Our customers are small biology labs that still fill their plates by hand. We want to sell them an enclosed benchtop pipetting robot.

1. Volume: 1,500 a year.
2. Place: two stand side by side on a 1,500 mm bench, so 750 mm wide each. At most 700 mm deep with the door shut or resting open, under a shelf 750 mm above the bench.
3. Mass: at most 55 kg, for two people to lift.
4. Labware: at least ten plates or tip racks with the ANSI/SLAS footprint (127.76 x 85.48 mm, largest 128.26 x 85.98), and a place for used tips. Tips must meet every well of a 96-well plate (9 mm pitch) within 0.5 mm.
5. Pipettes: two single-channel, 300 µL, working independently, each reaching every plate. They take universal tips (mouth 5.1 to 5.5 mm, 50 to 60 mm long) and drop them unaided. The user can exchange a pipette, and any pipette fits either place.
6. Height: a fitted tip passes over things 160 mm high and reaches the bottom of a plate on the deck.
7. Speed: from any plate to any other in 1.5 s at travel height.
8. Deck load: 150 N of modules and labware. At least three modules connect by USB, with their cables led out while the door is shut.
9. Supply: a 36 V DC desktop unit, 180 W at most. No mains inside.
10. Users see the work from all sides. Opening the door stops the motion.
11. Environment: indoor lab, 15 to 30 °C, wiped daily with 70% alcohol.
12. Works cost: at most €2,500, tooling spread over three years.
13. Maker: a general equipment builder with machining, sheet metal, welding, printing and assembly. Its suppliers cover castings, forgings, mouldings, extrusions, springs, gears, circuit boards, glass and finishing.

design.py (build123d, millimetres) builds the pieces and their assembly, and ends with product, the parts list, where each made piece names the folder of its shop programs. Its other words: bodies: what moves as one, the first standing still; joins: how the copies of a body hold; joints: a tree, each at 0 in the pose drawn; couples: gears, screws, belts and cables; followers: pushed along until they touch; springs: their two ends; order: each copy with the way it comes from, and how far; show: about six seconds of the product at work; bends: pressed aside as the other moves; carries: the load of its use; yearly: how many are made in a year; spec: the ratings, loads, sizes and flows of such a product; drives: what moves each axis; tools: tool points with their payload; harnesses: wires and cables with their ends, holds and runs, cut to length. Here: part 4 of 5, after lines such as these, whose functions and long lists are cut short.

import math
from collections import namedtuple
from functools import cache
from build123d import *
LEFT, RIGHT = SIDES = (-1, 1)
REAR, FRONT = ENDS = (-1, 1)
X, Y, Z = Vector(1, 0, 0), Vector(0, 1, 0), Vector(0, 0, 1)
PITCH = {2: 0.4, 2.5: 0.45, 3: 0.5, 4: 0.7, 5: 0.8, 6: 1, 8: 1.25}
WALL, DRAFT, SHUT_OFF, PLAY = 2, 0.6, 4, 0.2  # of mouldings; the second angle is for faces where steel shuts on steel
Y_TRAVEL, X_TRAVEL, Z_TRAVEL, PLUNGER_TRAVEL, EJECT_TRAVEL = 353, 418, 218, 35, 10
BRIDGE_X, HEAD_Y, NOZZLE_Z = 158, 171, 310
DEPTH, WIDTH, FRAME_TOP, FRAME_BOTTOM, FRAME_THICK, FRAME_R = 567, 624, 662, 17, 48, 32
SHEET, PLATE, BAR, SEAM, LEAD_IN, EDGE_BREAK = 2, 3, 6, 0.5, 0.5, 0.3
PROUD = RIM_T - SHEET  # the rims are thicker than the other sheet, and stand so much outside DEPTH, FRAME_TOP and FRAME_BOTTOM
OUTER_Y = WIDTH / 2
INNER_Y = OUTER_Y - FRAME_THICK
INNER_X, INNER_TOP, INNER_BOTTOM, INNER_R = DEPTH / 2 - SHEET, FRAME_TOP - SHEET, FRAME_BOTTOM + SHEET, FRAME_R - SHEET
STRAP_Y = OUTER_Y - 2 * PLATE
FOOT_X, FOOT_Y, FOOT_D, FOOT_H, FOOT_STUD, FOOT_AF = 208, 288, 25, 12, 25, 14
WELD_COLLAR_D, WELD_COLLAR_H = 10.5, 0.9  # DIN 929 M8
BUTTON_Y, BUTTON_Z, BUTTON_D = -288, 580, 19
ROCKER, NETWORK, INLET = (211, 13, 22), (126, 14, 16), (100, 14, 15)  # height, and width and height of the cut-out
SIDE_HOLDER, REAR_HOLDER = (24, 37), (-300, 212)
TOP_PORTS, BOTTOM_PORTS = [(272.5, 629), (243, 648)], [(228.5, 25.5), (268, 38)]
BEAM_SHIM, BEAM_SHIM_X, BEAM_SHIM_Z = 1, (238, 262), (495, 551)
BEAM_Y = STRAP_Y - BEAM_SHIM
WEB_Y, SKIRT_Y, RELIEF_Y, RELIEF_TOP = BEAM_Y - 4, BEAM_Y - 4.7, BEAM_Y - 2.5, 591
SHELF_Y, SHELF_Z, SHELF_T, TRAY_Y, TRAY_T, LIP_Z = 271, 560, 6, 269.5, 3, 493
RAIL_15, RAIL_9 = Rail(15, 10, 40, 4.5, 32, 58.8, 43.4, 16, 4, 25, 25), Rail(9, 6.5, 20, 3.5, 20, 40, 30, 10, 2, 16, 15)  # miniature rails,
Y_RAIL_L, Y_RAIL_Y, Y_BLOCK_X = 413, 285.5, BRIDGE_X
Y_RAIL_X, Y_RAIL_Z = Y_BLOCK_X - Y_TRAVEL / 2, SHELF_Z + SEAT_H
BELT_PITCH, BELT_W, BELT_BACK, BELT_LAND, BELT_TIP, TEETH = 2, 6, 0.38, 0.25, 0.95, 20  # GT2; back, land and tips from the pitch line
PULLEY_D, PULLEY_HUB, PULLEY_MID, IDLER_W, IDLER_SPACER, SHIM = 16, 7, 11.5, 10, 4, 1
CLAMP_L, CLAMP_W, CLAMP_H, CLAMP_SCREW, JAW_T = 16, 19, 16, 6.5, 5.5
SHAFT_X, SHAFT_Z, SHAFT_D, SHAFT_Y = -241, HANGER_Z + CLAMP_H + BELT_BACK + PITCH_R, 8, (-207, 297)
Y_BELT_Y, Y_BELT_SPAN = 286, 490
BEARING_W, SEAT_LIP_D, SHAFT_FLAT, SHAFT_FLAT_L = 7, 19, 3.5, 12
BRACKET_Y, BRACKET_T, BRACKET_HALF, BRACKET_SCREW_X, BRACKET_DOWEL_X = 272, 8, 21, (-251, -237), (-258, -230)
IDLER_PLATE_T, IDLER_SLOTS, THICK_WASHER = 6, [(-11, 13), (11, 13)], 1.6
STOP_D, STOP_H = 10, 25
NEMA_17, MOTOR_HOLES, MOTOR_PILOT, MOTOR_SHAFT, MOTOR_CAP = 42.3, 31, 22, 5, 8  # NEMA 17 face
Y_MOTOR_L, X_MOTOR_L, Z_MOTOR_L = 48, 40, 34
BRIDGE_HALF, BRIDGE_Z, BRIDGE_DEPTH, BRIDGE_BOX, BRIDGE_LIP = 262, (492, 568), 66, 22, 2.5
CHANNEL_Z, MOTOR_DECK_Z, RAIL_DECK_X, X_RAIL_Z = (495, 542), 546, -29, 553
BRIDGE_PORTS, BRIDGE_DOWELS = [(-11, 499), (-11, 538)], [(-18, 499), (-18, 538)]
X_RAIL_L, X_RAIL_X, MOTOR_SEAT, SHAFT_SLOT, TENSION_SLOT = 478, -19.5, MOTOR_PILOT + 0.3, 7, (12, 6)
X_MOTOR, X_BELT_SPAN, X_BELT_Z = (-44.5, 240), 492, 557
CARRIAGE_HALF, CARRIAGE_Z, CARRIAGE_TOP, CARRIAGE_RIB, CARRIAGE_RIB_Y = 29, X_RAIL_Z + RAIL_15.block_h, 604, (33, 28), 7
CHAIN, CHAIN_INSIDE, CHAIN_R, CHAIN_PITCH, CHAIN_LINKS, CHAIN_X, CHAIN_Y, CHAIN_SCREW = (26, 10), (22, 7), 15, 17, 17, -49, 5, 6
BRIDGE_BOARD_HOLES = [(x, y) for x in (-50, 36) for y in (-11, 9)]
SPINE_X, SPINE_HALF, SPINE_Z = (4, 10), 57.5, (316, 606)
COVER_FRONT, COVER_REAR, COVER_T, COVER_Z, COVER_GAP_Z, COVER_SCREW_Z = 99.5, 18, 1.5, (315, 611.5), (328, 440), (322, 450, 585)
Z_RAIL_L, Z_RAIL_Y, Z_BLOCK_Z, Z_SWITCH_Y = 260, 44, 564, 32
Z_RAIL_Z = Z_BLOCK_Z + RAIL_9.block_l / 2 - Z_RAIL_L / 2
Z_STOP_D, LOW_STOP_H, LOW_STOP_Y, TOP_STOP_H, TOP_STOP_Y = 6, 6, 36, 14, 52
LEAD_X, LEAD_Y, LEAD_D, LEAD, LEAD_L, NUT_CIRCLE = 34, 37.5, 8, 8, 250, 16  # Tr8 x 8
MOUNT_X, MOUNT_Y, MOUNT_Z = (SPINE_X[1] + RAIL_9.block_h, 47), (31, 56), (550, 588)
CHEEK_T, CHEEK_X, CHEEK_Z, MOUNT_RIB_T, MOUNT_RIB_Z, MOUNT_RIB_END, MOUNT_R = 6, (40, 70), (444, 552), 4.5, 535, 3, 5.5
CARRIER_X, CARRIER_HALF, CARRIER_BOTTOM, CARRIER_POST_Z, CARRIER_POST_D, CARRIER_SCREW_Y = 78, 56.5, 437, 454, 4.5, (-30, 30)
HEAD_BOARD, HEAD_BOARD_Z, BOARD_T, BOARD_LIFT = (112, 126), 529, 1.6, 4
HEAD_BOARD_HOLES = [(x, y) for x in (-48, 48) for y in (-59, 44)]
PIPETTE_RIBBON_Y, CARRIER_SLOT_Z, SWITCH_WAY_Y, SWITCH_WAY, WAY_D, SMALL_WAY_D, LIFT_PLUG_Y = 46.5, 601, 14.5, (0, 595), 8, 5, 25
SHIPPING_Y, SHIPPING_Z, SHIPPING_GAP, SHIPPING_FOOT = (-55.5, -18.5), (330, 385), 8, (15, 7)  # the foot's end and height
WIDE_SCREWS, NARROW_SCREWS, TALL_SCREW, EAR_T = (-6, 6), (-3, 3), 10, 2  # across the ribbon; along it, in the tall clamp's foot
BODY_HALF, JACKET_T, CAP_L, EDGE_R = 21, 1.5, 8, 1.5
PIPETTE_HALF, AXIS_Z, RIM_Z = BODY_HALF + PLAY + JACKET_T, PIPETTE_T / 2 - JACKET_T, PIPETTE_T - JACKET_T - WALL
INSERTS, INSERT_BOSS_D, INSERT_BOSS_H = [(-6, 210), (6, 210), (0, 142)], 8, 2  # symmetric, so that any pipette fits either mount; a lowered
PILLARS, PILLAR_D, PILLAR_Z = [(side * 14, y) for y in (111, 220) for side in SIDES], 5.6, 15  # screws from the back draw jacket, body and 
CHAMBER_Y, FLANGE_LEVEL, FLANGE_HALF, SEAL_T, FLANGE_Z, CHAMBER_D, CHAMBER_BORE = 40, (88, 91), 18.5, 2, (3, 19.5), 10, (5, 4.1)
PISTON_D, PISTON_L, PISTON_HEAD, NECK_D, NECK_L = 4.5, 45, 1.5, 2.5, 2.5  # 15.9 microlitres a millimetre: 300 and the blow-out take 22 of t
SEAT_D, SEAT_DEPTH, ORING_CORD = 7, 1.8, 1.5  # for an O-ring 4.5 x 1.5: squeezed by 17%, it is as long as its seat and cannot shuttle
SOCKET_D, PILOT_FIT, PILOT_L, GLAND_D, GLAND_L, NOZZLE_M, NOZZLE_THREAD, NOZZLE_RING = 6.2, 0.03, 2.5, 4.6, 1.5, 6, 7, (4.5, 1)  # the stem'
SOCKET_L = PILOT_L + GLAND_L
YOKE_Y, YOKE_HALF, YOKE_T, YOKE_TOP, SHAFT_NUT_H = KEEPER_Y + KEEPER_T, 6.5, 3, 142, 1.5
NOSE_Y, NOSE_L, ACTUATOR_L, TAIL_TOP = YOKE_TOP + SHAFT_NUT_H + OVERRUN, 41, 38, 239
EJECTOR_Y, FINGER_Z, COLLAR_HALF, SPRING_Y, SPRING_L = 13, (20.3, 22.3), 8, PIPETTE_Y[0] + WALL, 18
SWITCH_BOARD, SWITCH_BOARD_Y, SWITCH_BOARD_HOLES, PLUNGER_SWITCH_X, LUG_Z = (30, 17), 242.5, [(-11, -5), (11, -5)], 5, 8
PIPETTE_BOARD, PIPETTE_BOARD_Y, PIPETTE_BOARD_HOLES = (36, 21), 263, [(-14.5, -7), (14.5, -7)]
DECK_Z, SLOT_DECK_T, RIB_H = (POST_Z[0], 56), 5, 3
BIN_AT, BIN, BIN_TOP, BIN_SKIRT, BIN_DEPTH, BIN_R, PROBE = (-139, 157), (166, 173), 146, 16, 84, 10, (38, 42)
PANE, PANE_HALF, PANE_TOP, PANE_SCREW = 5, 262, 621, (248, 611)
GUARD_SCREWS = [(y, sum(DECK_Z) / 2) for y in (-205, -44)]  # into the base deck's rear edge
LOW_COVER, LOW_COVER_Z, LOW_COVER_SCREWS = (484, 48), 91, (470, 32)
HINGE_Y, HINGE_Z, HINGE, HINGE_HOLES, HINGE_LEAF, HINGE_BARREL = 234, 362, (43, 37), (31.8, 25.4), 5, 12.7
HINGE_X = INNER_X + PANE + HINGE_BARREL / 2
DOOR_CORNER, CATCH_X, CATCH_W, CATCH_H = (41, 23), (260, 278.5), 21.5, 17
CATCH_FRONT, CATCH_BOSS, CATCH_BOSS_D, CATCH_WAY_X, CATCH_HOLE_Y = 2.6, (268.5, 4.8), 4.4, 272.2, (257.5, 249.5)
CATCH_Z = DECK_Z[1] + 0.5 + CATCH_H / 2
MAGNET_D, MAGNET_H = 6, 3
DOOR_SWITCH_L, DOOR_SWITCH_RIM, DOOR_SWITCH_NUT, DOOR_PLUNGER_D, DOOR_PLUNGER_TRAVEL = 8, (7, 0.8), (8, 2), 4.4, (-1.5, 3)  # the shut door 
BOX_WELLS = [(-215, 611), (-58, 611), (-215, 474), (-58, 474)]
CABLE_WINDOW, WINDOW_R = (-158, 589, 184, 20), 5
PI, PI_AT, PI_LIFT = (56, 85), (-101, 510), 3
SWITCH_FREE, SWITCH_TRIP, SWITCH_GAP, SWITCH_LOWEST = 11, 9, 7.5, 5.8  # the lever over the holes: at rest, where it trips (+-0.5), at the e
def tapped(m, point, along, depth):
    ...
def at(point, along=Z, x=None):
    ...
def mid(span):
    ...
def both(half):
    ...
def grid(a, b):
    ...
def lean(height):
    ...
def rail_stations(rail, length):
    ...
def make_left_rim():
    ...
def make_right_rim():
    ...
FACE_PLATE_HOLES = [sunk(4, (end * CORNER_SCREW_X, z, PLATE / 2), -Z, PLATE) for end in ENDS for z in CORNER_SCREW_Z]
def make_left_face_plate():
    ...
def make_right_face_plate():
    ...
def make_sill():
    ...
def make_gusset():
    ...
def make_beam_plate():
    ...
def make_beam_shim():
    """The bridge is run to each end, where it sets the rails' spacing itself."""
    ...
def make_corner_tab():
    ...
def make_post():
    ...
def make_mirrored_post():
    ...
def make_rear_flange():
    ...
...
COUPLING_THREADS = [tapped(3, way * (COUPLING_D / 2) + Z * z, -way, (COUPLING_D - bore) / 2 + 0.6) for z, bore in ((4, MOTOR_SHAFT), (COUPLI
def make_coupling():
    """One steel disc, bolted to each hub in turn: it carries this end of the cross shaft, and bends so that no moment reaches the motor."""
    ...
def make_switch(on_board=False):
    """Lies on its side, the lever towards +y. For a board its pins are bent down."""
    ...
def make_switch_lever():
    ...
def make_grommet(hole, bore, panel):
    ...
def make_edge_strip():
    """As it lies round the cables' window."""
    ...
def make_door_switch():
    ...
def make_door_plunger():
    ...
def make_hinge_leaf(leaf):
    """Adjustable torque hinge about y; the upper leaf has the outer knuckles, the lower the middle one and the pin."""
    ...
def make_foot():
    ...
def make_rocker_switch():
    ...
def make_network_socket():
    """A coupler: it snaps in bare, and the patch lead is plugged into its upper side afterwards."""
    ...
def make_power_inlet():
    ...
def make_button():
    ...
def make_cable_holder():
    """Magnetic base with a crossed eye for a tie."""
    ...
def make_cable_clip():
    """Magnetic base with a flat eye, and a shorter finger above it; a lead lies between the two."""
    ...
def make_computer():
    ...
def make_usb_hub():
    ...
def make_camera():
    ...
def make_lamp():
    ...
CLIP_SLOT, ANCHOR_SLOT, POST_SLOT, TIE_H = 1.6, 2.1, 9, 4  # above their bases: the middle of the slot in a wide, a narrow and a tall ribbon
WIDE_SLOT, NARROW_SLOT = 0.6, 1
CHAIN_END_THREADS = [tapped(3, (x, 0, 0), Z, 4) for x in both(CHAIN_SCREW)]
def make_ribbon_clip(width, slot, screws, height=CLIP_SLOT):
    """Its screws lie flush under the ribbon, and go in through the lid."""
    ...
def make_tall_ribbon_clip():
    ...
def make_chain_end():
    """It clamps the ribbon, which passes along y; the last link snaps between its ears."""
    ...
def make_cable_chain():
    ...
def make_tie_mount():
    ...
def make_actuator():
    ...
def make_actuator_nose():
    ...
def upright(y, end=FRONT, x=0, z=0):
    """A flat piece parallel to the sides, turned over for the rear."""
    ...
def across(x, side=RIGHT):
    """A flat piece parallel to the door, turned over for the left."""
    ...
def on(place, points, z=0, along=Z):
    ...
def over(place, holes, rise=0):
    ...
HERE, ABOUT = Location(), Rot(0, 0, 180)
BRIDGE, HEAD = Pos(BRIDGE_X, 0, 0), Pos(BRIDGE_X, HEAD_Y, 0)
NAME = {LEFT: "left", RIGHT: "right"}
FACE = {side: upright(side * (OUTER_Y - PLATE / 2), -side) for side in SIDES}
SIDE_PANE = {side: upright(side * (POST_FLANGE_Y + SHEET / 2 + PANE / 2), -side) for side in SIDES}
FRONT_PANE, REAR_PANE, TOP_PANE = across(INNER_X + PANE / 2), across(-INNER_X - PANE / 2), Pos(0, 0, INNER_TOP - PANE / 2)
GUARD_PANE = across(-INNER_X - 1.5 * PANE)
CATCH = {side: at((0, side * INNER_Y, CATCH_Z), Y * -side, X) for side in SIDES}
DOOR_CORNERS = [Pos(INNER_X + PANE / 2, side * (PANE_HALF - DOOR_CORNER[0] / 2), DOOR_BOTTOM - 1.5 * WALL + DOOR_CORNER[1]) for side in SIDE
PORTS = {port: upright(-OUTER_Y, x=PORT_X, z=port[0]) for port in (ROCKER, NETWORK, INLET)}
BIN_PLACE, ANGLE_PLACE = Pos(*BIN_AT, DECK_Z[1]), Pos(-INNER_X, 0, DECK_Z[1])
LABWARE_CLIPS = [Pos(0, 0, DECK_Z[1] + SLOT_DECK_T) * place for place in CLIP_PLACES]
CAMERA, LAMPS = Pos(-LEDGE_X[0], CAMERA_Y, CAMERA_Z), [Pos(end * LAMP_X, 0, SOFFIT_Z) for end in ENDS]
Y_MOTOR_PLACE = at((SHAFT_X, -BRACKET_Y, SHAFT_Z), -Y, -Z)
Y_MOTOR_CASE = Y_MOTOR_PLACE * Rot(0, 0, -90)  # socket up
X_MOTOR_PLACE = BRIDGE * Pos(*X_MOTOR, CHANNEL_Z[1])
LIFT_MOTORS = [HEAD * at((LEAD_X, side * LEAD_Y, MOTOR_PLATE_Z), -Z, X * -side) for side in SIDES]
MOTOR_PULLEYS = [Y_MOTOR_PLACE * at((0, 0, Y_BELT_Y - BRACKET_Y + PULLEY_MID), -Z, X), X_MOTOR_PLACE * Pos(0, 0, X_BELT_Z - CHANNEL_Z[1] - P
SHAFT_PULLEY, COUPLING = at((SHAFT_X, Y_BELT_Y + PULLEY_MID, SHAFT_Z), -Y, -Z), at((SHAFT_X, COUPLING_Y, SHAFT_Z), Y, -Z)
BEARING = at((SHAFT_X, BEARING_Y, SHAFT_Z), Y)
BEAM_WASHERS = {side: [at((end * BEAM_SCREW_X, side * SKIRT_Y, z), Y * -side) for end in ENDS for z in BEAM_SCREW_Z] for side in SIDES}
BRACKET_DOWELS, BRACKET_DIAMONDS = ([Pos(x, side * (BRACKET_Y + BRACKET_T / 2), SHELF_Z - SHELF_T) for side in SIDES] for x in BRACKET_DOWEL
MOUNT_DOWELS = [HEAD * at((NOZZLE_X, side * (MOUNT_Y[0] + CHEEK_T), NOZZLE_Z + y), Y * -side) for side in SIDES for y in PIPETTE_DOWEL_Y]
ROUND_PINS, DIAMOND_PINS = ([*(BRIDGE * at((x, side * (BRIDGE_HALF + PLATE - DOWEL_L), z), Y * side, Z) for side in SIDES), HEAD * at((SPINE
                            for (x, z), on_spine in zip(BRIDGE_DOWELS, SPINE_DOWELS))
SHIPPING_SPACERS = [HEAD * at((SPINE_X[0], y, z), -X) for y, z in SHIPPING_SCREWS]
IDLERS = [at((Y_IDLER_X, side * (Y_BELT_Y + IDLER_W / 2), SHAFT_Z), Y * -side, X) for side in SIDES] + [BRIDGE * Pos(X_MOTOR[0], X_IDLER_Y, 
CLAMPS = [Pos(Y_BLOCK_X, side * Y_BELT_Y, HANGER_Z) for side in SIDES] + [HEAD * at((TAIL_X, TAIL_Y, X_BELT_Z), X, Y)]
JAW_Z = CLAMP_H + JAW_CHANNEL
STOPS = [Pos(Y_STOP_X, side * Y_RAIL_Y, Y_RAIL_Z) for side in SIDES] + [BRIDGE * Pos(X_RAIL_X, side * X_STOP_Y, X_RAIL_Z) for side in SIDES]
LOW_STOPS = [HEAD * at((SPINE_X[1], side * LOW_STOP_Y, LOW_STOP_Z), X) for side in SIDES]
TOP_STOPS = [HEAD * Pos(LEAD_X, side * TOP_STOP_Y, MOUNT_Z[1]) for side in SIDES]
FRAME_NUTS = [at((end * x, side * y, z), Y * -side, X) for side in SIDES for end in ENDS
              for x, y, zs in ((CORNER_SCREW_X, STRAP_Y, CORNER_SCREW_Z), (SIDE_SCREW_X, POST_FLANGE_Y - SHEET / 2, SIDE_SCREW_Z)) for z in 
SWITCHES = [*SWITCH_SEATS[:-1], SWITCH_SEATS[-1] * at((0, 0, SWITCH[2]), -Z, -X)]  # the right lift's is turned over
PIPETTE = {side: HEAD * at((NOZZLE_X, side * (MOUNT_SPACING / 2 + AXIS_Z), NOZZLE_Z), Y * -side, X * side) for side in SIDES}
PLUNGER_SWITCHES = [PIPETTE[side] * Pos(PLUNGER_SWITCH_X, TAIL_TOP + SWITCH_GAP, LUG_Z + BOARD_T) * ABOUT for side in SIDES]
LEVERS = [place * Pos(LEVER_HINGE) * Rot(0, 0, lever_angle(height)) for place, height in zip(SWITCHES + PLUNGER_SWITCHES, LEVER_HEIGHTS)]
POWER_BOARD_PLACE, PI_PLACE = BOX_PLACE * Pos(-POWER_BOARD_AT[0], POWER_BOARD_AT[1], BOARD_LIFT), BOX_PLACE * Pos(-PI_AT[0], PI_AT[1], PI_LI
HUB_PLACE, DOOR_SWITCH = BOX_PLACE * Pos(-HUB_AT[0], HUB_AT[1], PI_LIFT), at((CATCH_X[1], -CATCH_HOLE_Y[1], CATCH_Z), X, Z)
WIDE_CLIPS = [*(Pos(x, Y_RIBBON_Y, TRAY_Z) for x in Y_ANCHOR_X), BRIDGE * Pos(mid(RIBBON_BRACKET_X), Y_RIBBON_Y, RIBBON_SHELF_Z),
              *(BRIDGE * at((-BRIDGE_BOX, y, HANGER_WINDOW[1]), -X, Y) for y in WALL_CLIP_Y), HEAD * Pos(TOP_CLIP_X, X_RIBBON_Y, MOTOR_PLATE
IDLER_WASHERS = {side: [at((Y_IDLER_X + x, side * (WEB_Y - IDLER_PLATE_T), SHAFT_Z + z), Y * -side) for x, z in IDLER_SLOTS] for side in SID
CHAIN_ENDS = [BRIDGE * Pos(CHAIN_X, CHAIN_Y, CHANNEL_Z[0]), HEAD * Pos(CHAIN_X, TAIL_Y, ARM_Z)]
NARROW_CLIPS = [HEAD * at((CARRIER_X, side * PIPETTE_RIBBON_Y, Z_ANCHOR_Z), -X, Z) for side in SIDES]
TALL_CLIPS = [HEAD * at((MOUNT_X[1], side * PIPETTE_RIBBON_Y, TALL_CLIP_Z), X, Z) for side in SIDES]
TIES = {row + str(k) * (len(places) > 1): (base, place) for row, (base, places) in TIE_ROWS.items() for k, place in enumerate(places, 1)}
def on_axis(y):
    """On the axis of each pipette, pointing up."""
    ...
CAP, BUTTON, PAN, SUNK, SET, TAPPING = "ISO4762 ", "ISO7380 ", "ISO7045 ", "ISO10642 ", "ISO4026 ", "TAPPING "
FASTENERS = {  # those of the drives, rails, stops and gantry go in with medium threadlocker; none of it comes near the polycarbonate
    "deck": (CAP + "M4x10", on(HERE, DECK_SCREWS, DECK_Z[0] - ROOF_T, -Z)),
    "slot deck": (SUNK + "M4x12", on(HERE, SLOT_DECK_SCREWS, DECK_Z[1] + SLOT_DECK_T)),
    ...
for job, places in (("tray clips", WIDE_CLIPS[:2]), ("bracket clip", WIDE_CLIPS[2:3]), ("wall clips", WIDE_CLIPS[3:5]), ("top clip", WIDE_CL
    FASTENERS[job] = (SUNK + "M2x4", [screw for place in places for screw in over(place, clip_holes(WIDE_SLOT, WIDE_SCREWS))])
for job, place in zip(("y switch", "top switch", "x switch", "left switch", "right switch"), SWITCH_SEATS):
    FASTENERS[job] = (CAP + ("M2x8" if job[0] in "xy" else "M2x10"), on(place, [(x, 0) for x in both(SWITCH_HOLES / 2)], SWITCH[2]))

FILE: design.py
for k, side in enumerate(SIDES):
    out = Y * side
    FASTENERS |= {f"{NAME[side]} {job}": entry for job, entry in {
        "face": (SUNK + "M4x10", over(FACE[side], FACE_PLATE_HOLES)),
        "window": (BUTTON + "M4x12", on(SIDE_PANE[side], SIDE_WINDOW_SCREWS, PANE / 2)),
        "low cover": (BUTTON + "M4x8", [at((x, side * (OUTER_Y + PANE), LOW_COVER_Z + z), out) for x, z in grid(*LOW_COVER_SCREWS)]),
        "cross beams": (CAP + "M5x16", [at((end * x, side * (INNER_Y + PLATE), z), out) for end in ENDS for x, z in TOP_PORTS + BOTTOM_PORTS]),
        "beam": (CAP + "M4x10", [place * Pos(0, 0, THICK_WASHER) for place in BEAM_WASHERS[side]]),
        "catch": (TAPPING + "2.2x9.5", on(CATCH[side], [(CATCH_BOSS[0], y) for y in both(CATCH_BOSS[1])], -SHEET, -Z)),
        "rail": (CAP + "M3x12", on(HERE, [(Y_RAIL_X + x, side * Y_RAIL_Y) for x in rail_stations(RAIL_15, Y_RAIL_L)], Y_RAIL_Z + RAIL_15.height - RAIL_15.sink)),
        "stop": (BUTTON + "M4x30", [STOPS[k] * Pos(0, 0, STOP_H)]),
        "bracket": (CAP + "M4x16", on(HERE, [(x, side * (BRACKET_Y + BRACKET_T / 2)) for x in BRACKET_SCREW_X], SHELF_Z - SHELF_T, -Z)),
        "idler plate": (BUTTON + "M4x12", [place * Pos(0, 0, THICK_WASHER) for place in IDLER_WASHERS[side]]),
        "idler": (BUTTON + "M5x20", [IDLERS[k] * Pos(0, 0, IDLER_W + SHIM)]),
        "hanger": (BUTTON + "M5x16", [BRIDGE * at((x, side * (BRIDGE_HALF + PLATE), z), out) for x, z in BRIDGE_PORTS]),
        "block": (CAP + "M3x6", over(BRIDGE, hanger_holes(side)[:4])),
        "belt block": (SUNK + "M3x8", on(CLAMPS[k], [(0, y) for y in both(CLAMP_SCREW)], -PLATE, -Z)),
        "clamp": (CAP + "M3x12", on(CLAMPS[k], [(0, y) for y in both(CLAMP_SCREW)], JAW_Z + JAW_T)),
        "mount": (CAP + "M3x8", [HEAD * at((MOUNT_X[0] + MOUNT_FLOOR, side * Z_RAIL_Y + y, Z_BLOCK_Z + z), X) for z, y in grid(RAIL_9.along, RAIL_9.across)]),
        "nut": (CAP + "M3x10", on(HEAD, [(LEAD_X + x, side * LEAD_Y) for x in both(NUT_CIRCLE / 2)], MOUNT_Z[1] + 3.5)),
        "top stop": (CAP + "M3x20", [TOP_STOPS[k] * Pos(0, 0, TOP_STOP_H)]),
        "head cover": (BUTTON + "M3x6", [HEAD * at((mid(SPINE_X), side * (SPINE_HALF + COVER_T), z), out) for z in COVER_SCREW_Z]),
        "tall clip": (BUTTON + "M3x8", [TALL_CLIPS[k] * Pos(TALL_SCREW, 0, EAR_T)]),
        "pipette": (CAP + "M3x8", on(PIPETTE[side], INSERTS, -JACKET_T - CHEEK_T, -Z)),
        "seal": (TAPPING + "2.2x6.5", [PIPETTE[side] * at((x, FLANGE_LEVEL[1] + SEAL_T, AXIS_Z), Y) for x in SEAL_SCREWS]),
        "chamber": (TAPPING + "2.2x9.5", over(PIPETTE[side], EAR_HOLES)),
        "keeper": (CAP + "M2x5", over(PIPETTE[side], KEEPER_HOLES, YOKE_T)),
        "actuator plate": (CAP + "M2x8", over(PIPETTE[side], ACTUATOR_THREADS, BAR)),
        "actuator": (TAPPING + "2.2x9.5", over(PIPETTE[side], WING_HOLES)),
        "pipette boards": (TAPPING + "2.2x6.5", on(PIPETTE[side], BOARD_SCREWS, LUG_Z + BOARD_T)),
        "pipette cover": (SUNK + "M2x20", over(PIPETTE[side], JACKET_HOLES)),
    }.items()}


def all_screws(standard):
    return [place * make_screw(standard) for kind, places in FASTENERS.values() if kind == standard for place in places]


def each(piece, places):
    return [place * piece for place in places]


if __name__ == "__main__":
    assembly = Compound(children=[
        Pos(0, -FOOT_Y, 0) * make_left_rim(),  # Left rim-1
        Pos(0, FOOT_Y, 0) * make_right_rim(),  # Right rim-1
        FACE[LEFT] * make_left_face_plate(),  # Left face plate-1
        FACE[RIGHT] * make_right_face_plate(),  # Right face plate-1
        *each(make_sill(), [upright(side * (INNER_Y + PLATE / 2)) for side in SIDES]),  # Sill
        *each(make_gusset(), [upright(side * (INNER_Y + PLATE / 2), end) for side in SIDES for end in ENDS]),  # Gusset
        *each(make_beam_plate(), [upright(side * (STRAP_Y + PLATE / 2), end) for side in SIDES for end in ENDS]),  # Beam plate
        *each(make_beam_shim(), [upright(side * (BEAM_Y + BEAM_SHIM / 2), end) for side in SIDES for end in ENDS]),  # Beam shim
        *each(make_corner_tab(), [upright(side * (STRAP_Y + PLATE / 2), end) for side in SIDES for end in ENDS]),  # Corner tab
        *each(make_post(), [ABOUT, HERE]),  # Post
        *each(make_mirrored_post(), [ABOUT, HERE]),  # Mirrored post
        *each(make_rear_flange(), [across(BAR / 2 - INNER_X, side) for side in SIDES]),  # Rear flange
        *each(make_hinge_bracket(), [across(INNER_X - BAR / 2, side) for side in SIDES]),  # Hinge bracket

        *each(make_weld_nut(), [Pos(end * FOOT_X, side * FOOT_Y, INNER_BOTTOM) for side in SIDES for end in ENDS]),  # Weld nut
        *each(make_square_nut(), FRAME_NUTS),  # Square weld nut
        *each(make_foot(), [Pos(end * FOOT_X, side * FOOT_Y, 0) for side in SIDES for end in ENDS]),  # Foot
        *each(make_nut(8, 13, 4), [at((end * FOOT_X, side * FOOT_Y, FRAME_BOTTOM - PROUD), -Z) for side in SIDES for end in ENDS]),  # Lock nut
        HERE * make_front_top_beam(),  # Front top beam-1
        ABOUT * make_rear_top_beam(),  # Rear top beam-1
        HERE * make_bottom_beam(),  # Bottom beam-1
        ABOUT * make_rear_bottom_beam(),  # Rear bottom beam-1
        HERE * make_left_side_beam(),  # Left side beam-1
        HERE * make_right_side_beam(),  # Right side beam-1
        HERE * make_base_deck(),  # Base deck-1
        Pos(0, 0, DECK_Z[1]) * make_slot_deck(),  # Slot deck-1
        *each(make_labware_clip(), LABWARE_CLIPS),  # Labware clip
        BIN_PLACE * make_bin_base(),  # Bin base-1
        BIN_PLACE * make_probe_cover(),  # Probe cover-1
        Pos(*BIN_AT, BIN_TOP) * make_bin(),  # Bin-1
        *each(make_side_window(), SIDE_PANE.values()),  # Side window
        REAR_PANE * make_rear_window(),  # Rear window-1
        ANGLE_PLACE * make_window_angle(),  # Window angle-1
        *each(make_ring(3.2, 7, 0.5), on(REAR_PANE, ANGLE_SCREW, -PANE / 2, -Z)),  # Washer M3
        FRONT_PANE * make_front_window(),  # Front window-1
        TOP_PANE * make_top_window(),  # Top window-1
        *each(make_ring(4.3, 9, 0.8), on(FRONT_PANE, FRONT_WINDOW_SCREWS, PANE / 2) + on(TOP_PANE, TOP_WINDOW_SCREWS, PANE / 2) + on(FRONT_PANE, hinge_points(-1), -PANE / 2, -Z)),  # Washer M4
        at((CATCH_WAY_X, -INNER_Y, CATCH_Z), -Y) * make_grommet(SMALL_WAY_D, 3, SHEET),  # Grommet-1
        FRONT_PANE * make_door(),  # Door-1
        *each(make_hinge_leaf(1), [Pos(HINGE_X, side * HINGE_Y, HINGE_Z) for side in SIDES]),  # Fixed hinge leaf
        *each(make_hinge_leaf(-1), [Pos(HINGE_X, side * HINGE_Y, HINGE_Z) for side in SIDES]),  # Door hinge leaf
        *each(make_nylon_nut(4, 7, 3.2, 5), on(FRONT_PANE, hinge_points(-1), -PANE / 2 - 0.8, -Z)),  # Nut M4
        *each(make_door_corner(), DOOR_CORNERS),  # Door corner
        *each(make_strike(), [place * Pos(-PANE / 2 - WALL, 0, 0) * Rot(0, -DRAFT, 0) * at((0, side * 11, -13.5), -X, Y) for side, place in zip(SIDES, DOOR_CORNERS)]),  # Strike
        *each(make_catch_block(), CATCH.values()),  # Catch block
        DOOR_SWITCH * make_door_switch(),  # Door sensor-1
        DOOR_SWITCH * make_door_plunger(),  # Door plunger-1
        DOOR_SWITCH * at((0, 0, -CATCH_FRONT - lean(INNER_Y - CATCH_HOLE_Y[1])), -Z, X) * make_nut(MAGNET_D, *DOOR_SWITCH_NUT),  # Sensor nut-1
        *each(make_low_cover(), [upright(side * (OUTER_Y + PANE / 2), z=LOW_COVER_Z) for side in SIDES]),  # Low cover
        GUARD_PANE * make_cable_guard(),  # Cable guard-1
        *each(make_ring(4.3, 8, PANE + SEAM), on(GUARD_PANE, GUARD_SCREWS, PANE / 2)),  # Guard spacer
        *each(make_ring(0, MAGNET_D, MAGNET_H), [at((CATCH_X[1], y, CATCH_Z), -X) for y in (-CATCH_HOLE_Y[0], *CATCH_HOLE_Y)]),  # Magnet
        at((SIDE_HOLDER[0], -OUTER_Y, SIDE_HOLDER[1]), -Y, X) * make_cable_holder(),  # Cable holder-1
        at((-DEPTH / 2 - PROUD, *REAR_HOLDER), -X, -Y) * make_cable_clip(),  # Rear cable holder-1
        PORTS[ROCKER] * make_rocker_switch(),  # Power switch-1
        PORTS[NETWORK] * make_network_socket(),  # Network socket-1
        PORTS[INLET] * make_power_inlet(),  # Power inlet-1
        at((DEPTH / 2 + PROUD, BUTTON_Y, BUTTON_Z), X) * make_button(),  # Button-1
        at((INNER_X, BUTTON_Y, BUTTON_Z), -X, Y) * make_nut(BUTTON_D, 22, 3),  # Button nut-1
        BOX_PLACE * make_electronics_plate(),  # Electronics plate-1
        BOX_PLACE * Pos(-CABLE_WINDOW[0], CABLE_WINDOW[1], -SHEET / 2) * make_edge_strip(),  # Edge strip-1
        BOX_PLACE * make_electronics_cover(),  # Electronics cover-1
        *each(make_clinch_nut(), on(BOX_PLACE, [(-y, z) for y, z in BOX_WELLS[2:]], -SHEET, -Z)),  # Clinch nut
        *each(make_ring(3, 4.2, SHEET + BOARD_LIFT), on(BOX_PLACE, POWER_STANDOFFS, -SHEET) + on(HEAD * HEAD_BOARD_PLACE, HEAD_BOARD_HOLES, -SHEET - BOARD_LIFT)),  # Standoff
        *each(make_ring(2.5, 4.2, SHEET + PI_LIFT), on(BOX_PLACE, PI_STANDOFFS, -SHEET)),  # Computer standoff
        POWER_BOARD_PLACE * make_power_board(),  # Power board-1
        PI_PLACE * make_computer(),  # Computer-1
        HUB_PLACE * make_usb_hub(),  # USB hub-1
        CAMERA * make_camera(),  # Camera-1
        *each(make_lamp(), LAMPS),  # Lamp
        *each(make_rail(RAIL_15, Y_RAIL_L), [Pos(Y_RAIL_X, side * Y_RAIL_Y, Y_RAIL_Z) for side in SIDES]),  # Y rail
        *each(make_rail_block(RAIL_15), [Pos(Y_BLOCK_X, side * Y_RAIL_Y, Y_RAIL_Z) for side in SIDES]),  # Y block
        *each(make_drive_bracket(), [upright(side * (BRACKET_Y + BRACKET_T / 2), FRONT, SHAFT_X, SHAFT_Z) for side in SIDES]),  # Drive bracket
        Y_MOTOR_CASE * make_motor_caps(Y_MOTOR_L, MOTOR_SHAFT),  # Y motor-1
        Y_MOTOR_PLACE * make_motor_stator(Y_MOTOR_L),  # Y stator-1
        Y_MOTOR_PLACE * make_motor_rotor(Y_MOTOR_L, MOTOR_SHAFT, 24, 15),  # Y rotor-1
        COUPLING * make_coupling(),  # Coupling-1
        at((SHAFT_X, SHAFT_Y[0], SHAFT_Z), Y, -Z) * make_cross_shaft(),  # Cross shaft-1
        BEARING * make_circlip(),  # Circlip-1
        BEARING * make_ring(12.5, MOTOR_PILOT, BEARING_W),  # Bearing outer ring-1
        BEARING * make_ring(SHAFT_D, 12.5, BEARING_W),  # Bearing inner ring-1
        *each(make_pulley(MOTOR_SHAFT), MOTOR_PULLEYS),  # Motor pulley
        SHAFT_PULLEY * make_pulley(SHAFT_D),  # Shaft pulley-1
        *each(make_idler_plate(), [upright(side * (WEB_Y - IDLER_PLATE_T / 2), FRONT, Y_IDLER_X, SHAFT_Z) for side in SIDES]),  # Idler plate
        *each(make_idler(), IDLERS),  # Idler
        *each(make_idler_race(), IDLERS),  # Idler race
        *each(make_ring(5.1, 8, -IDLER_SPACER), IDLERS),  # Idler spacer
        *each(make_ring(5.1, 8, SHIM), [place * Pos(0, 0, IDLER_W) for place in IDLERS]),  # Idler shim
        *each(make_ring(4.3, 12, THICK_WASHER), IDLER_WASHERS[LEFT] + IDLER_WASHERS[RIGHT] + BEAM_WASHERS[LEFT] + BEAM_WASHERS[RIGHT]),  # Thick washer
        *each(make_ring(5.3, 10, 1), [BRIDGE * Pos(X_MOTOR[0], X_IDLER_Y, z) for z in (CHANNEL_Z[1] - 1, MOTOR_DECK_Z, MOTOR_DECK_Z + 1)]),  # Washer M5
        IDLERS[2] * Pos(0, 0, IDLER_W + SHIM) * make_nylon_nut(5, 8, 4.7, 6.2),  # Nut M5-1
        *each(make_belt(Y_BELT_SPAN), [upright(side * Y_BELT_Y, FRONT, SHAFT_X, SHAFT_Z) for side in SIDES]),  # Y belt
        BRIDGE * at((*X_MOTOR, X_BELT_Z), Z, -Y) * make_belt(X_BELT_SPAN),  # X belt-1
        *each(make_belt_block(), CLAMPS[:2]),  # Belt block
        CLAMPS[2] * make_belt_spacer(),  # Belt spacer-1
        *each(make_belt_jaw(), [place * Pos(0, 0, JAW_Z) for place in CLAMPS]),  # Belt jaw
        *each(make_nylon_nut(3, 5.5, 2.4, 4), on(CLAMPS[2], [(0, y) for y in both(CLAMP_SCREW)], JAW_Z + JAW_T)),  # Nut M3
        *each(make_ring(4.2, STOP_D, STOP_H), STOPS),  # End stop
        *each(make_switch(), SWITCHES),  # Limit switch
        *each(make_switch_lever(), LEVERS[:5]),  # Limit lever
        BRIDGE * make_bridge(),  # Bridge-1
        BRIDGE * make_left_hanger(),  # Left hanger-1
        BRIDGE * make_right_hanger(),  # Right hanger-1
        *each(make_dowel(), BRACKET_DOWELS + MOUNT_DOWELS + ROUND_PINS),  # Dowel
        *each(make_diamond_pin(), DIAMOND_PINS + BRACKET_DIAMONDS),  # Diamond pin
        BRIDGE * make_ribbon_bracket(),  # Ribbon bracket-1
        BRIDGE * BRIDGE_BOARD_PLACE * make_bridge_board(),  # Bridge board-1
        *each(make_ring(3.2, 6, BOARD_LIFT), on(BRIDGE * BRIDGE_BOARD_PLACE, BRIDGE_BOARD_HOLES, -BOARD_LIFT)),  # Board spacer
        BRIDGE * at((X_RAIL_X, 0, X_RAIL_Z), Z, Y) * make_rail(RAIL_15, X_RAIL_L),  # X rail-1
        HEAD * at((X_RAIL_X, 0, X_RAIL_Z), Z, Y) * make_rail_block(RAIL_15),  # X block-1
        X_MOTOR_PLACE * make_motor_caps(X_MOTOR_L, MOTOR_SHAFT),  # X motor-1
        X_MOTOR_PLACE * make_motor_stator(X_MOTOR_L),  # X stator-1
        X_MOTOR_PLACE * make_motor_rotor(X_MOTOR_L, MOTOR_SHAFT, 24),  # X rotor-1
        HEAD * make_carriage(),  # Carriage-1
        *each(make_carriage_rib(), [HEAD * upright(side * CARRIAGE_RIB_Y, FRONT, SPINE_X[0] - PLATE, CARRIAGE_Z + PLATE) for side in SIDES]),  # Carriage rib
        HEAD * make_spine(),  # Spine-1
        HEAD * at((SPINE_X[0], *SWITCH_WAY), X) * make_grommet(SMALL_WAY_D, 3, SPINE_T),  # Spine grommet-1
        HEAD * at((CARRIER_X, SWITCH_WAY_Y, CARRIER_SLOT_Z - 1), X) * make_grommet(WAY_D, 5, SHEET),  # Carrier grommet-1
        *each(make_ring(3.2, Z_STOP_D, LOW_STOP_H), LOW_STOPS),  # Low stop
        *each(make_ring(3.2, Z_STOP_D, TOP_STOP_H), TOP_STOPS),  # Top stop
        HEAD * make_motor_plate(),  # Motor plate-1
        HEAD * make_board_carrier(),  # Board carrier-1
        HEAD * at((SPINE_X[1], 0, CARRIER_POST_Z), X, Z) * make_ring(3, CARRIER_POST_D, CARRIER_X - SPINE_X[1]),  # Carrier post-1
        HEAD * HEAD_BOARD_PLACE * make_motion_board(),  # Motion board-1
        HEAD * make_head_cover(),  # Head cover-1
        HEAD * make_shipping_bracket(),  # Shipping bracket-1
        *each(make_ring(3.2, 7, SHIPPING_GAP), SHIPPING_SPACERS),  # Bracket spacer
        *each(make_rail(RAIL_9, Z_RAIL_L), [HEAD * at((SPINE_X[1], side * Z_RAIL_Y, Z_RAIL_Z), X, Z) for side in SIDES]),  # Lift rail
        *each(make_rail_block(RAIL_9), [HEAD * at((SPINE_X[1], side * Z_RAIL_Y, Z_BLOCK_Z), X, Z) for side in SIDES]),  # Lift block
        *each(make_motor_caps(Z_MOTOR_L, LEAD_D), LIFT_MOTORS),  # Lift motor
        *each(make_motor_stator(Z_MOTOR_L), LIFT_MOTORS),  # Lift stator
        *each(make_motor_rotor(Z_MOTOR_L, LEAD_D, LEAD_L), LIFT_MOTORS),  # Lead screw
        *each(make_lead_nut(), [HEAD * Pos(LEAD_X, side * LEAD_Y, MOUNT_Z[1]) for side in SIDES]),  # Lead nut
        HEAD * make_left_mount(),  # Left mount-1
        HEAD * make_right_mount(),  # Right mount-1
        *each(make_pipette_jacket(), PIPETTE.values()),  # Pipette jacket
        *each(make_single_body(), PIPETTE.values()),  # Single body
        *each(make_single_cover(), PIPETTE.values()),  # Single cover
        *each(make_single_ejector(), PIPETTE.values()),  # Single ejector
        *each(make_single_chamber(), PIPETTE.values()),  # Single chamber
        *each(make_single_seal_plate(), PIPETTE.values()),  # Single seal plate
        *each(make_single_yoke(), PIPETTE.values()),  # Single yoke
        *each(make_single_keeper(), PIPETTE.values()),  # Single keeper
        *each(make_stem(), on_axis(0)),  # Stem
        *each(make_o_ring(*NOZZLE_RING), on_axis(CHAMBER_Y + PILOT_L + GLAND_L / 2)),  # Nozzle seal
        *each(make_piston(), on_axis(YOKE_Y + PISTON_HEAD - PISTON_L)),  # Piston
        *each(make_o_ring(PISTON_D, ORING_CORD), on_axis(FLANGE_LEVEL[1] - SEAT_DEPTH / 2)),  # Piston seal
        *each(make_sleeve_spring(), on_axis(SPRING_Y)),  # Sleeve spring
        *each(make_actuator(), PIPETTE.values()),  # Actuator
        *each(make_actuator_plate(), PIPETTE.values()),  # Actuator plate
        *each(make_actuator_nose(), on_axis(0)),  # Actuator nose
        *each(make_ring(0, 3, TAIL_TOP - YOKE_TOP + 6), on_axis(YOKE_TOP - 6)),  # Actuator shaft
        *each(make_nut(3, 5.5, SHAFT_NUT_H), on_axis(YOKE_TOP)),  # Shaft nut
        *each(make_switch_board(), [place * Pos(0, SWITCH_BOARD_Y, LUG_Z) for place in PIPETTE.values()]),  # Switch board
        *each(make_switch(on_board=True), PLUNGER_SWITCHES),  # Plunger switch
        *each(make_switch_lever(), LEVERS[5:]),  # Plunger lever
        *each(make_pipette_board(), [place * Pos(0, PIPETTE_BOARD_Y, LUG_Z) for place in PIPETTE.values()]),  # Pipette board
        *each(make_ring(3, 4, -4), [insert for place in PIPETTE.values() for insert in on(place, INSERTS, -JACKET_T - INSERT_BOSS_H, -Z)]),  # Insert
        *each(make_ring(2, 3, -4), [insert for place in PIPETTE.values() for insert in on(place, PILLARS, PILLAR_Z, -Z)]),  # Cover insert
        *each(make_ribbon_clip(21, WIDE_SLOT, WIDE_SCREWS), WIDE_CLIPS),  # Wide ribbon clip
        *each(make_ribbon_clip(11, NARROW_SLOT, NARROW_SCREWS, ANCHOR_SLOT), NARROW_CLIPS),  # Narrow ribbon clip
        *each(make_tall_ribbon_clip(), TALL_CLIPS),  # Tall ribbon clip
        *each(make_chain_end(), CHAIN_ENDS),  # Chain end
        BRIDGE * make_cable_chain(),  # Cable chain-1
        *each(make_tie_mount(), [place for _, place in TIES.values()]),  # Tie mount
        *all_screws(PAN + "M2x3"),  # Pan screw M2x3
        *all_screws(SUNK + "M2x4"),  # Countersunk screw M2x4
        *all_screws(SUNK + "M2x20"),  # Countersunk screw M2x20
        *all_screws(SUNK + "M3x6"),  # Countersunk screw M3x6
        *all_screws(SUNK + "M3x8"),  # Countersunk screw M3x8
        *all_screws(SUNK + "M4x10"),  # Countersunk screw M4x10
        *all_screws(SUNK + "M4x12"),  # Countersunk screw M4x12
        *all_screws(SUNK + "M4x16"),  # Countersunk screw M4x16
        *all_screws(SET + "M3x5"),  # Set screw M3x5
        *all_screws(CAP + "M2x5"),  # Cap screw M2x5
        *all_screws(CAP + "M2x8"),  # Cap screw M2x8
        *all_screws(CAP + "M2x10"),  # Cap screw M2x10
        *all_screws(CAP + "M2.5x6"),  # Cap screw M2.5x6
        *all_screws(CAP + "M3x6"),  # Cap screw M3x6
        *all_screws(CAP + "M3x8"),  # Cap screw M3x8
        *all_screws(CAP + "M3x10"),  # Cap screw M3x10
        *all_screws(CAP + "M3x12"),  # Cap screw M3x12
        *all_screws(CAP + "M3x16"),  # Cap screw M3x16
        *all_screws(CAP + "M3x20"),  # Cap screw M3x20
        *all_screws(CAP + "M3x30"),  # Cap screw M3x30
        *all_screws(CAP + "M4x10"),  # Cap screw M4x10
        *all_screws(CAP + "M4x16"),  # Cap screw M4x16

        *all_screws(CAP + "M5x16"),  # Cap screw M5x16
        *all_screws(BUTTON + "M3x5"),  # Button screw M3x5
        *all_screws(BUTTON + "M3x6"),  # Button screw M3x6
        *all_screws(BUTTON + "M3x8"),  # Button screw M3x8
        *all_screws(BUTTON + "M3x12"),  # Button screw M3x12
        *all_screws(BUTTON + "M3x16"),  # Button screw M3x16
        *all_screws(BUTTON + "M4x8"),  # Button screw M4x8
        *all_screws(BUTTON + "M4x10"),  # Button screw M4x10
        *all_screws(BUTTON + "M4x12"),  # Button screw M4x12
        *all_screws(BUTTON + "M4x20"),  # Button screw M4x20
        *all_screws(BUTTON + "M4x30"),  # Button screw M4x30
        *all_screws(BUTTON + "M5x16"),  # Button screw M5x16
        *all_screws(BUTTON + "M5x20"),  # Button screw M5x20
        *all_screws(BUTTON + "M5x30"),  # Button screw M5x30
        *all_screws(TAPPING + "2.2x6.5"),  # Tapping screw 2.2x6.5
        *all_screws(TAPPING + "2.2x9.5"),  # Tapping screw 2.2x9.5
    ])


# ---- The product

SCREW_NAMES = {CAP: "Cap screw", BUTTON: "Button screw", PAN: "Pan screw", SUNK: "Countersunk screw", SET: "Set screw", TAPPING: "Tapping screw"}


def screw_name(standard):
    kind, sizes = standard.split()
    return f"{SCREW_NAMES[kind + ' ']} {sizes}"


def screws(*jobs):
    found, count = [], {}
    for job, (standard, places) in FASTENERS.items():
        first, count[standard] = count.get(standard, 0), count.get(standard, 0) + len(places)
        found += span(screw_name(standard), first + 1, count[standard]) if job in jobs else []
    return found


def span(piece, first, last):
    return [f"{piece}-{k}" for k in range(first, last + 1)]


def nth(k, *pieces):
    return [f"{piece}-{k}" for piece in pieces]


def pair(k, piece):
    return span(piece, 2 * k - 1, 2 * k)


def tie_mounts(*rows):
    return [f"Tie mount-{k}" for k, name in enumerate(TIES, 1) if name.startswith(rows)]


def made(material, finish, *pieces, **more):
    return {piece: {"folder": piece.lower().replace(" ", "_"), "material": material, "finish": finish, **more} for piece in pieces}


def female_threads(holes):
    return [{"male": False, "d": h.tap, "pitch": PITCH[h.tap], "from": h.at, "to": h.at + h.along * h.thread} for h in holes]


def bought(name, material, finish, grams, holes=(), **more):
    return {"bought": name, "material": material, "finish": finish, "grams": grams, "threads": female_threads(holes), **more}


def thread(d, pitch, start, end, male=True):
    return [{"male": male, "d": d, "pitch": pitch, "from": [0, 0, start], "to": [0, 0, end]}]


def motor(axis, name, grams, rotor, rotor_grams):
    return {f"{axis} motor": bought(name, "die-cast aluminium", "aluminium", 54, MOTOR_THREADS), f"{axis} stator": bought(name, "laminated steel", "black paint", grams - 54 - rotor_grams),
            rotor: bought(name, "stainless steel 303", "ground steel", rotor_grams)}


def guide(axis, rail, length, grams_a_mm, block_grams):
    name = f"profile rail and carriage miniature {rail.width}, long, {length} long"
    return {f"{axis} rail": bought(name, "bearing steel", "ground steel", round(grams_a_mm * length)), f"{axis} block": bought(name, "bearing steel", "ground steel", block_grams, block_threads(rail))}


BLACK, SILVER, DARK = "#1b1a1a paint", "aluminium", "black plastic"
LIFT_UNIT = "lead screw stepper motor 17 x 34, Tr8 x 8, 250 long, 0.26 N m, 1 A"
ACTUATOR_UNIT, HINGE_UNIT = "captive linear stepper actuator size 8, 20 x 38, lead 1, stroke 38, 0.03 N m, 0.6 A", "adjustable torque hinge 43 x 37, 0.8 N m, for M4"
IDLER_UNIT, SWITCH_UNIT = "idler pulley GT2, 20 teeth, on two ball bearings, bore 5", f"long-stroke microswitch with lever, 13 x 6, overtravel {SWITCH_TRIP - SWITCH_LOWEST:.1f}, 0.1 A"
BEARING_UNIT = "self-aligning ball bearing 108, 8 x 22 x 7"
DOOR_SWITCH_UNIT = "panel plunger switch M6 x 0.5, 8 long, normally open, stroke 4.5, 0.1 A, with leads"
PIECES = {
    **made("steel DC01", BLACK, "Left rim", "Right rim", "Left face plate", "Right face plate", "Sill", "Gusset", "Corner tab", "Post", "Mirrored post",
           "Left hanger", "Right hanger", "Ribbon bracket", "Carriage", "Carriage rib", "Electronics plate"),
    **made("mild steel S235", BLACK, "Rear flange", "Hinge bracket"),
    **made("structural steel S355", BLACK, "Beam plate"),  # its short threads carry the gantry
    **made("steel DC01", "#a8322a paint", "Shipping bracket"),
    **made("steel DC01", "zinc steel", "Strike", "Beam shim", "Window angle"),
    **made("aluminium 6063-T6", SILVER, "Front top beam", "Rear top beam", "Bottom beam", "Rear bottom beam", "Left side beam", "Right side beam", "Bridge", "Bin base", "Probe cover"),
    **made("aluminium 6061-T6", SILVER, "Base deck", "Slot deck", "Drive bracket", "Idler plate", "Spine", "Motor plate", "Actuator plate"),
    **made("aluminium 6061-T6", "black anodised aluminium", "Belt block", "Belt spacer", "Left mount", "Right mount", "Stem"),
    **made("aluminium 5052-H32", SILVER, "Head cover", "Pipette jacket"),
    **made("aluminium 5052-H32", "black anodised aluminium", "Board carrier"),
    **made("stainless steel 303", "ground steel", "Cross shaft", "Piston"),
    **made("stainless spring steel 301", "stainless steel", "Labware clip", flexible=True),
    **made("PC", "clear", "Side window", "Rear window", "Front window", "Top window", "Door", "Low cover", "Cable guard"),
    **made("PC", DARK, "Bin"),
    **made("ABS", DARK, "Single body", "Door corner", "Catch block"),
    **made("PC-ABS", DARK, "Single cover", "Single ejector"),
    **made("PC-ABS V0", DARK, "Electronics cover"),
    **made("PBT-GF30", DARK, "Single chamber", "Single seal plate"),
    **made("acetal (POM)", DARK, "Single yoke"),
    **made("stainless steel 304", "stainless steel", "Sleeve spring", "Single keeper"),
    **made("FR4", "black", "Power board", "Bridge board", "Motion board", "Pipette board"),
    **made("FR4", "blue", "Switch board"),
    **motor("Y", "NEMA stepper motor 17, 42 x 48, double D shaft 5, 0.55 N m, 1.7 A", 372, "Y rotor", 70),
    **motor("X", "NEMA stepper motor 17, 42 x 40, D shaft 5, 0.42 N m, 1.5 A", 285, "X rotor", 52),
    **motor("Lift", LIFT_UNIT, 300, "Lead screw", 120),
    **guide("Y", RAIL_15, Y_RAIL_L, 1.06, 92), **guide("X", RAIL_15, X_RAIL_L, 1.06, 92), **guide("Lift", RAIL_9, Z_RAIL_L, 0.38, 26),
    "Lead nut": bought(LIFT_UNIT, "acetal (POM)", DARK, 3),
    "Actuator": bought(ACTUATOR_UNIT, "steel", "zinc steel", 85, ACTUATOR_THREADS),
    "Actuator nose": bought(ACTUATOR_UNIT, "acetal (POM)", "white plastic", 3),
    "Actuator shaft": bought(ACTUATOR_UNIT, "stainless steel 303", "ground steel", 5.5, threads=thread(3, PITCH[3], 0, 8.5)),
    "Motor pulley": bought("timing pulley GT2, 20 teeth, 6 mm belt, bore 5", "aluminium 6061", SILVER, 6, pulley_threads(MOTOR_SHAFT)),
    "Shaft pulley": bought("timing pulley GT2, 20 teeth, 6 mm belt, bore 8", "aluminium 6061", SILVER, 5, pulley_threads(SHAFT_D)),
    "Coupling": bought("flexible single-disc shaft coupling 19 x 25, bores 5 and 8, 1 N m, 1 degree", "aluminium 6061", SILVER, 15, COUPLING_THREADS),
    "Idler": bought(IDLER_UNIT, "aluminium 6061", "black anodised aluminium", 3),
    "Idler race": bought(IDLER_UNIT, "bearing steel", "ground steel", 2),
    "Y belt": bought(f"timing belt round-tooth 2 mm, 6 wide, endless, {2 * Y_BELT_SPAN + TEETH * BELT_PITCH} long", "rubber", "black rubber", 8, flexible=True),
    "X belt": bought(f"timing belt round-tooth 2 mm, 6 wide, endless, {2 * X_BELT_SPAN + TEETH * BELT_PITCH} long", "rubber", "black rubber", 8, flexible=True),
    "Belt jaw": bought("clamp plate with a toothed channel for GT2 belt, 16 x 19", "aluminium 6061", "black anodised aluminium", 4.5),
    "Bearing outer ring": bought(BEARING_UNIT, "bearing steel", "ground steel", 10), "Bearing inner ring": bought(BEARING_UNIT, "bearing steel", "ground steel", 4),
    "Fixed hinge leaf": bought(HINGE_UNIT, "acetal (POM)", DARK, 8), "Door hinge leaf": bought(HINGE_UNIT, "acetal (POM)", DARK, 12),
    "Limit switch": bought(SWITCH_UNIT + ", solder", "PBT", DARK, 0.6), "Limit lever": bought(SWITCH_UNIT + ", solder", "stainless spring steel 301", "stainless steel", 0.1),
    "Plunger switch": bought(SWITCH_UNIT + ", angled pins", "PBT", DARK, 0.6), "Plunger lever": bought(SWITCH_UNIT + ", angled pins", "stainless spring steel 301", "stainless steel", 0.1),
    "Door sensor": bought(DOOR_SWITCH_UNIT, "PBT", DARK, 0.6, threads=thread(MAGNET_D, 0.5, -DOOR_SWITCH_RIM[1], -DOOR_SWITCH_L)), "Door plunger": bought(DOOR_SWITCH_UNIT, "PBT", "#2a7fe0 plastic", 0.1),
    "Sensor nut": bought("panel nut M6 x 0.5, 8 across flats", "brass", "nickel", 0.5, threads=thread(MAGNET_D, 0.5, 0, DOOR_SWITCH_NUT[1], False)),
    "Circlip": bought("external circlip DIN 471, 8", "spring steel", "blackened steel", 0.2, flexible=True),
    "Grommet": bought("rubber grommet, bore 3, for a hole of 5 in 2 mm sheet", "rubber", "black rubber", 0.1),
    "Spine grommet": bought("rubber grommet, bore 3, for a hole of 5 in 6 mm plate", "rubber", "black rubber", 0.2),
    "Carrier grommet": bought("rubber grommet, bore 5, for a hole of 8 in 2 mm sheet", "rubber", "black rubber", 0.3),
    "Edge strip": bought("rubber grommet strip for 2 mm sheet, cut to 400", "rubber", "black rubber", 2.5),
    "Square weld nut": bought("square weld nut DIN 928 M4", "mild steel S235", BLACK, 1, [tapped(4, (0, 0, 0), Z, 3.5)]),
    "Foot": bought("machine foot 25 with rubber pad and stud M8 x 25, 100 kg", "steel and rubber", "blackened steel", 20, threads=thread(8, PITCH[8], FOOT_H, FOOT_H + FOOT_STUD)),
    "Weld nut": bought("hexagon weld nut DIN 929 M8", "mild steel S235", BLACK, 6, [tapped(8, (0, 0, -WELD_COLLAR_H), Z, 6.5)]),
    "Power switch": bought("snap-in rocker switch 24 x 15, 1-pole, 48 V DC 10 A", "PA6", DARK, 5),
    "Network socket": bought("snap-in RJ45 panel coupler, socket to socket, right-angled", "PA6", "#77746c plastic", 6),
    "Power inlet": bought("snap-in 4-pin power DIN socket, 48 V 7.5 A", "PA6", DARK, 6),
    "Button": bought("panel push button 19 mm, momentary, blue ring lit 5 V", "stainless steel 304", "stainless steel", 22, threads=thread(BUTTON_D, 1, 0, -16)),
    "Button nut": bought("panel nut M19 x 1", "brass", "nickel", 3, threads=thread(BUTTON_D, 1, 0, 3, False)),
    "Cable holder": bought("pot magnet 13 with an eye for a cable tie", "neodymium magnet in PA6", DARK, 3),
    "Rear cable holder": bought("pot magnet 13 with a flat cable clip", "neodymium magnet in PA6", DARK, 2),
    "Diamond pin": bought("diamond locating pin 3 x 10, hardened, head g6", "hardened steel", "ground steel", 0.5),
    "Computer": bought("single-board computer Raspberry Pi 3 B+, 5 V 7 W", "FR4", "#1d6b3a plastic", 45),
    "USB hub": bought("USB 2.0 hub module, four sockets, with lead, 5 V 0.5 W", "FR4", "#1d6b3a plastic", 16),
    "Camera": bought("USB camera module in a housing with two lugs, 5 V 1 W", "ABS", DARK, 9),
    "Lamp": bought("LED light bar 440 long with two screw holes, 36 V 4 W", "aluminium and PC", "white plastic", 38),
    "End stop": bought("aluminium spacer 4.2 x 10 x 25", "aluminium 6061", "black anodised aluminium", 4.4),
    "Low stop": bought("aluminium spacer 3.2 x 6 x 6", "aluminium 6061", SILVER, 0.3),
    "Guard spacer": bought("aluminium spacer 4.3 x 8 x 5.5", "aluminium 6061", SILVER, 0.5),
    "Top stop": bought("aluminium spacer 3.2 x 6 x 14", "aluminium 6061", SILVER, 0.8),
    "Bracket spacer": bought("aluminium spacer 3.2 x 7 x 8", "aluminium 6061", "black anodised aluminium", 0.65),
    "Board spacer": bought("nylon spacer 3.2 x 6 x 4", "PA6", "white plastic", 0.1),
    "Idler spacer": bought("aluminium spacer 5.1 x 8 x 4", "aluminium 6061", SILVER, 0.3),
    "Idler shim": bought("shim washer 5.1 x 8 x 1", "steel", "ground steel", 0.2),
    "Thick washer": bought("thick washer DIN 7349 M4, 4.3 x 12 x 1.6", "steel", "zinc steel", 1.2),
    "Carrier post": bought("round standoff 4.5 x 68, tapped M3 at both ends", "brass", "nickel", 5, [tapped(3, (0, 0, 0), Z, 10), tapped(3, (0, 0, CARRIER_X - SPINE_X[1]), -Z, 10)]),
    "Wide ribbon clip": bought("screw-on flat cable clamp, 21 wide", "PA6", "grey plastic", 0.6),
    "Cable chain": bought(f"energy chain 7 x 22 inside, bend radius {CHAIN_R}, {CHAIN_LINKS} links", "PA6", DARK, 26, flexible=True),
    "Chain end": bought("end bracket with flat cable clamp for a cable carrier 7 x 22", "PA6", DARK, 3, CHAIN_END_THREADS),
    "Tie mount": bought("self-adhesive cable tie mount 12 x 12", "PA6", DARK, 0.3),
    "Narrow ribbon clip": bought("screw-on flat cable clamp, 11 wide", "PA6", "grey plastic", 0.4),
    "Tall ribbon clip": bought("screw-on stand-off flat cable clamp, 11 wide", "PA6", "grey plastic", 0.8),
    **{piece: {"bought": name} for piece, name in {"Washer M3": "ISO7089 M3", "Washer M4": "ISO7089 M4", "Washer M5": "ISO7089 M5", "Nut M3": "ISO10511 M3", "Nut M4": "ISO10511 M4", "Nut M5": "ISO7040 M5", "Lock nut": "ISO4035 M8", "Shaft nut": "ISO4035 M3", "Dowel": "ISO2338 3x10", "Magnet": "MAGNET 6x3",
                                                   "Clinch nut": "CLINCH M4", "Standoff": "STANDOFF M3x6", "Computer standoff": "STANDOFF M2.5x5", "Piston seal": "ORING 4.5x1.5", "Nozzle seal": "ORING 4.5x1", "Insert": "INSERT M3x4", "Cover insert": "INSERT M2x4"}.items()},
    **{screw_name(standard): {"bought": standard} for standard, _ in FASTENERS.values()},
}
for job in ("left face", "hinges", "left window", "left beam", "shipping"):
    PIECES[screw_name(FASTENERS[job][0])]["finish"] = "blackened steel"
for job in ("front window", "slot deck", "left head cover", "window edge", "angle"):
    PIECES[screw_name(FASTENERS[job][0])]["finish"] = "zinc steel"
PIECES["Stem"]["threads"] = thread(NOZZLE_M, PITCH[NOZZLE_M], CHAMBER_Y + SOCKET_L, CHAMBER_Y + SPIGOT_L)
PIECES["Single chamber"]["threads"] = female_threads(STEM_SOCKET[:1])

Y_MOTOR_UNIT, X_MOTOR_UNIT = nth(1, "Y motor", "Y stator", "Y rotor"), nth(1, "X motor", "X stator", "X rotor")
BODIES = {
    "frame": ["Left rim-1"],
    "door": ["Door-1", *pair(1, "Door hinge leaf"), *pair(1, "Door corner"), *pair(1, "Strike"), *span("Washer M4", 7, 10), *span("Nut M4", 1, 4), *screws("door")],
    "door plunger": ["Door plunger-1"],
    "cross shaft": [*nth(1, "Y rotor", "Motor pulley", "Coupling", "Cross shaft", "Circlip", "Bearing inner ring", "Shaft pulley"), *screws("y pulley", "shaft pulley", "coupling")],
    "bridge": [*nth(1, "Bridge", "Left hanger", "Right hanger", "Ribbon bracket", "Bridge board", "X rail", "X motor", "X stator", "X belt", "Nut M5", "Chain end", "Cable chain"), *nth(3, "Idler race", "Idler spacer", "Idler shim"),
               *pair(1, "Y block"), *pair(1, "Belt block"), *pair(1, "Belt jaw"), *pair(2, "End stop"), *span("Wide ribbon clip", 3, 5), *span("Board spacer", 1, 4), *span("Washer M5", 1, 3), *pair(4, "Dowel"), *pair(1, "Diamond pin"),
               *screws("x motor", "x idler", "x rail", "x stops", "bridge board", "ribbon bracket", "fixed chain end", "bracket clip", "wall clips", *(f"{name} {job}" for name in NAME.values() for job in ("hanger", "block", "belt block", "clamp")))],
    "x rotor": ["X rotor-1", "Motor pulley-2", *screws("x pulley")],
    "x idler": ["Idler-3"],
    "head": [*nth(1, "X block", "Carriage", "Spine", "Motor plate", "Board carrier", "Carrier post", "Motion board", "Head cover", "Shipping bracket", "Belt spacer", "Spine grommet", "Carrier grommet"), "Belt jaw-3",
             *pair(1, "Nut M3"), *pair(1, "Lift rail"), *pair(1, "Lift motor"), *pair(1, "Lift stator"), *pair(1, "Carriage rib"), *pair(1, "Low stop"), *span("Limit switch", 3, 5), *span("Standoff", 5, 8),
             "Wide ribbon clip-6", "Chain end-2", "Dowel-9", "Diamond pin-3", *pair(1, "Bracket spacer"), *pair(1, "Narrow ribbon clip"), *tie_mounts("lift", "switches"),
             *screws("x clamp", "carriage", "spine", "lift rails", "lift stops", "lift motors", "motor plate", "carrier post", "carrier", "motion board", "shipping", "x switch", "left switch", "right switch",
                     "left head cover", "right head cover", "moving chain end", "top clip", "carrier clips")],
}


def joint(name, kind, base, point, axis, moves=None, **more):
    return {"name": name, "type": kind, "on": base, "moves": moves or name, "at": point, "axis": axis, **more}


X_RANGE = [-X_TRAVEL / 2 - HEAD_Y, X_TRAVEL / 2 - HEAD_Y]
JOINTS = [
    joint("Y", "slide", "frame", (Y_BLOCK_X, -Y_RAIL_Y, Y_RAIL_Z + 5), X, "bridge", range=[-Y_TRAVEL, 0]),
    joint("X", "slide", "bridge", (BRIDGE_X + X_RAIL_X, HEAD_Y, X_RAIL_Z + 5), Y, "head", range=X_RANGE),
    joint("cross shaft", "hinge", "frame", BEARING.position, Y),
    joint("x rotor", "hinge", "bridge", X_MOTOR_PLACE.position, Z),
    joint("x idler", "hinge", "bridge", IDLERS[2].position, Z),
    joint("door plunger", "slide", "frame", DOOR_SWITCH.position, X, range=list(DOOR_PLUNGER_TRAVEL)),
    joint("door", "hinge", "frame", (HINGE_X, HINGE_Y, HINGE_Z), -Y, range=[0, 182], holds_by=["Fixed hinge leaf-2", "Door hinge leaf-2"]),  # both hinges hold: 1.6 N m, against 1.4 when level and 0.04 when parked upright
]
TURN = 360 / (TEETH * BELT_PITCH)  # degrees of a pulley for a millimetre of belt
COUPLES = [
    {"follows": "cross shaft", "drive": "Y", "ratio": -TURN, "between": ["Motor pulley-1", "Belt jaw-1"], "belt": "Y belt-1"},
    {"follows": "x rotor", "drive": "X", "ratio": -TURN, "between": ["Motor pulley-2", "Belt jaw-3"], "belt": "X belt-1"},
    {"follows": "x idler", "drive": "x rotor", "between": ["Idler-3", "Motor pulley-2"], "belt": "X belt-1"},
]
# A plunger's 40 N take 14 of its motor's 30 mN m, which it has up to the 10 mm/s at which it ejects; at full speed it moves only its seals.
DRIVES = [{"joint": "Y", "by": ["Y stator-1", "Y rotor-1"], "rated": 38, "peak": 63, "speed": 400}, {"joint": "X", "by": ["X stator-1", "X rotor-1"], "rated": 24, "peak": 46, "speed": 600}]
BENDS = [["Cable chain-1", copy] for copy in ("Chain end-2", *screws("moving chain end"))]  # the chain is pinned to its moving end, and rolls after it link by link
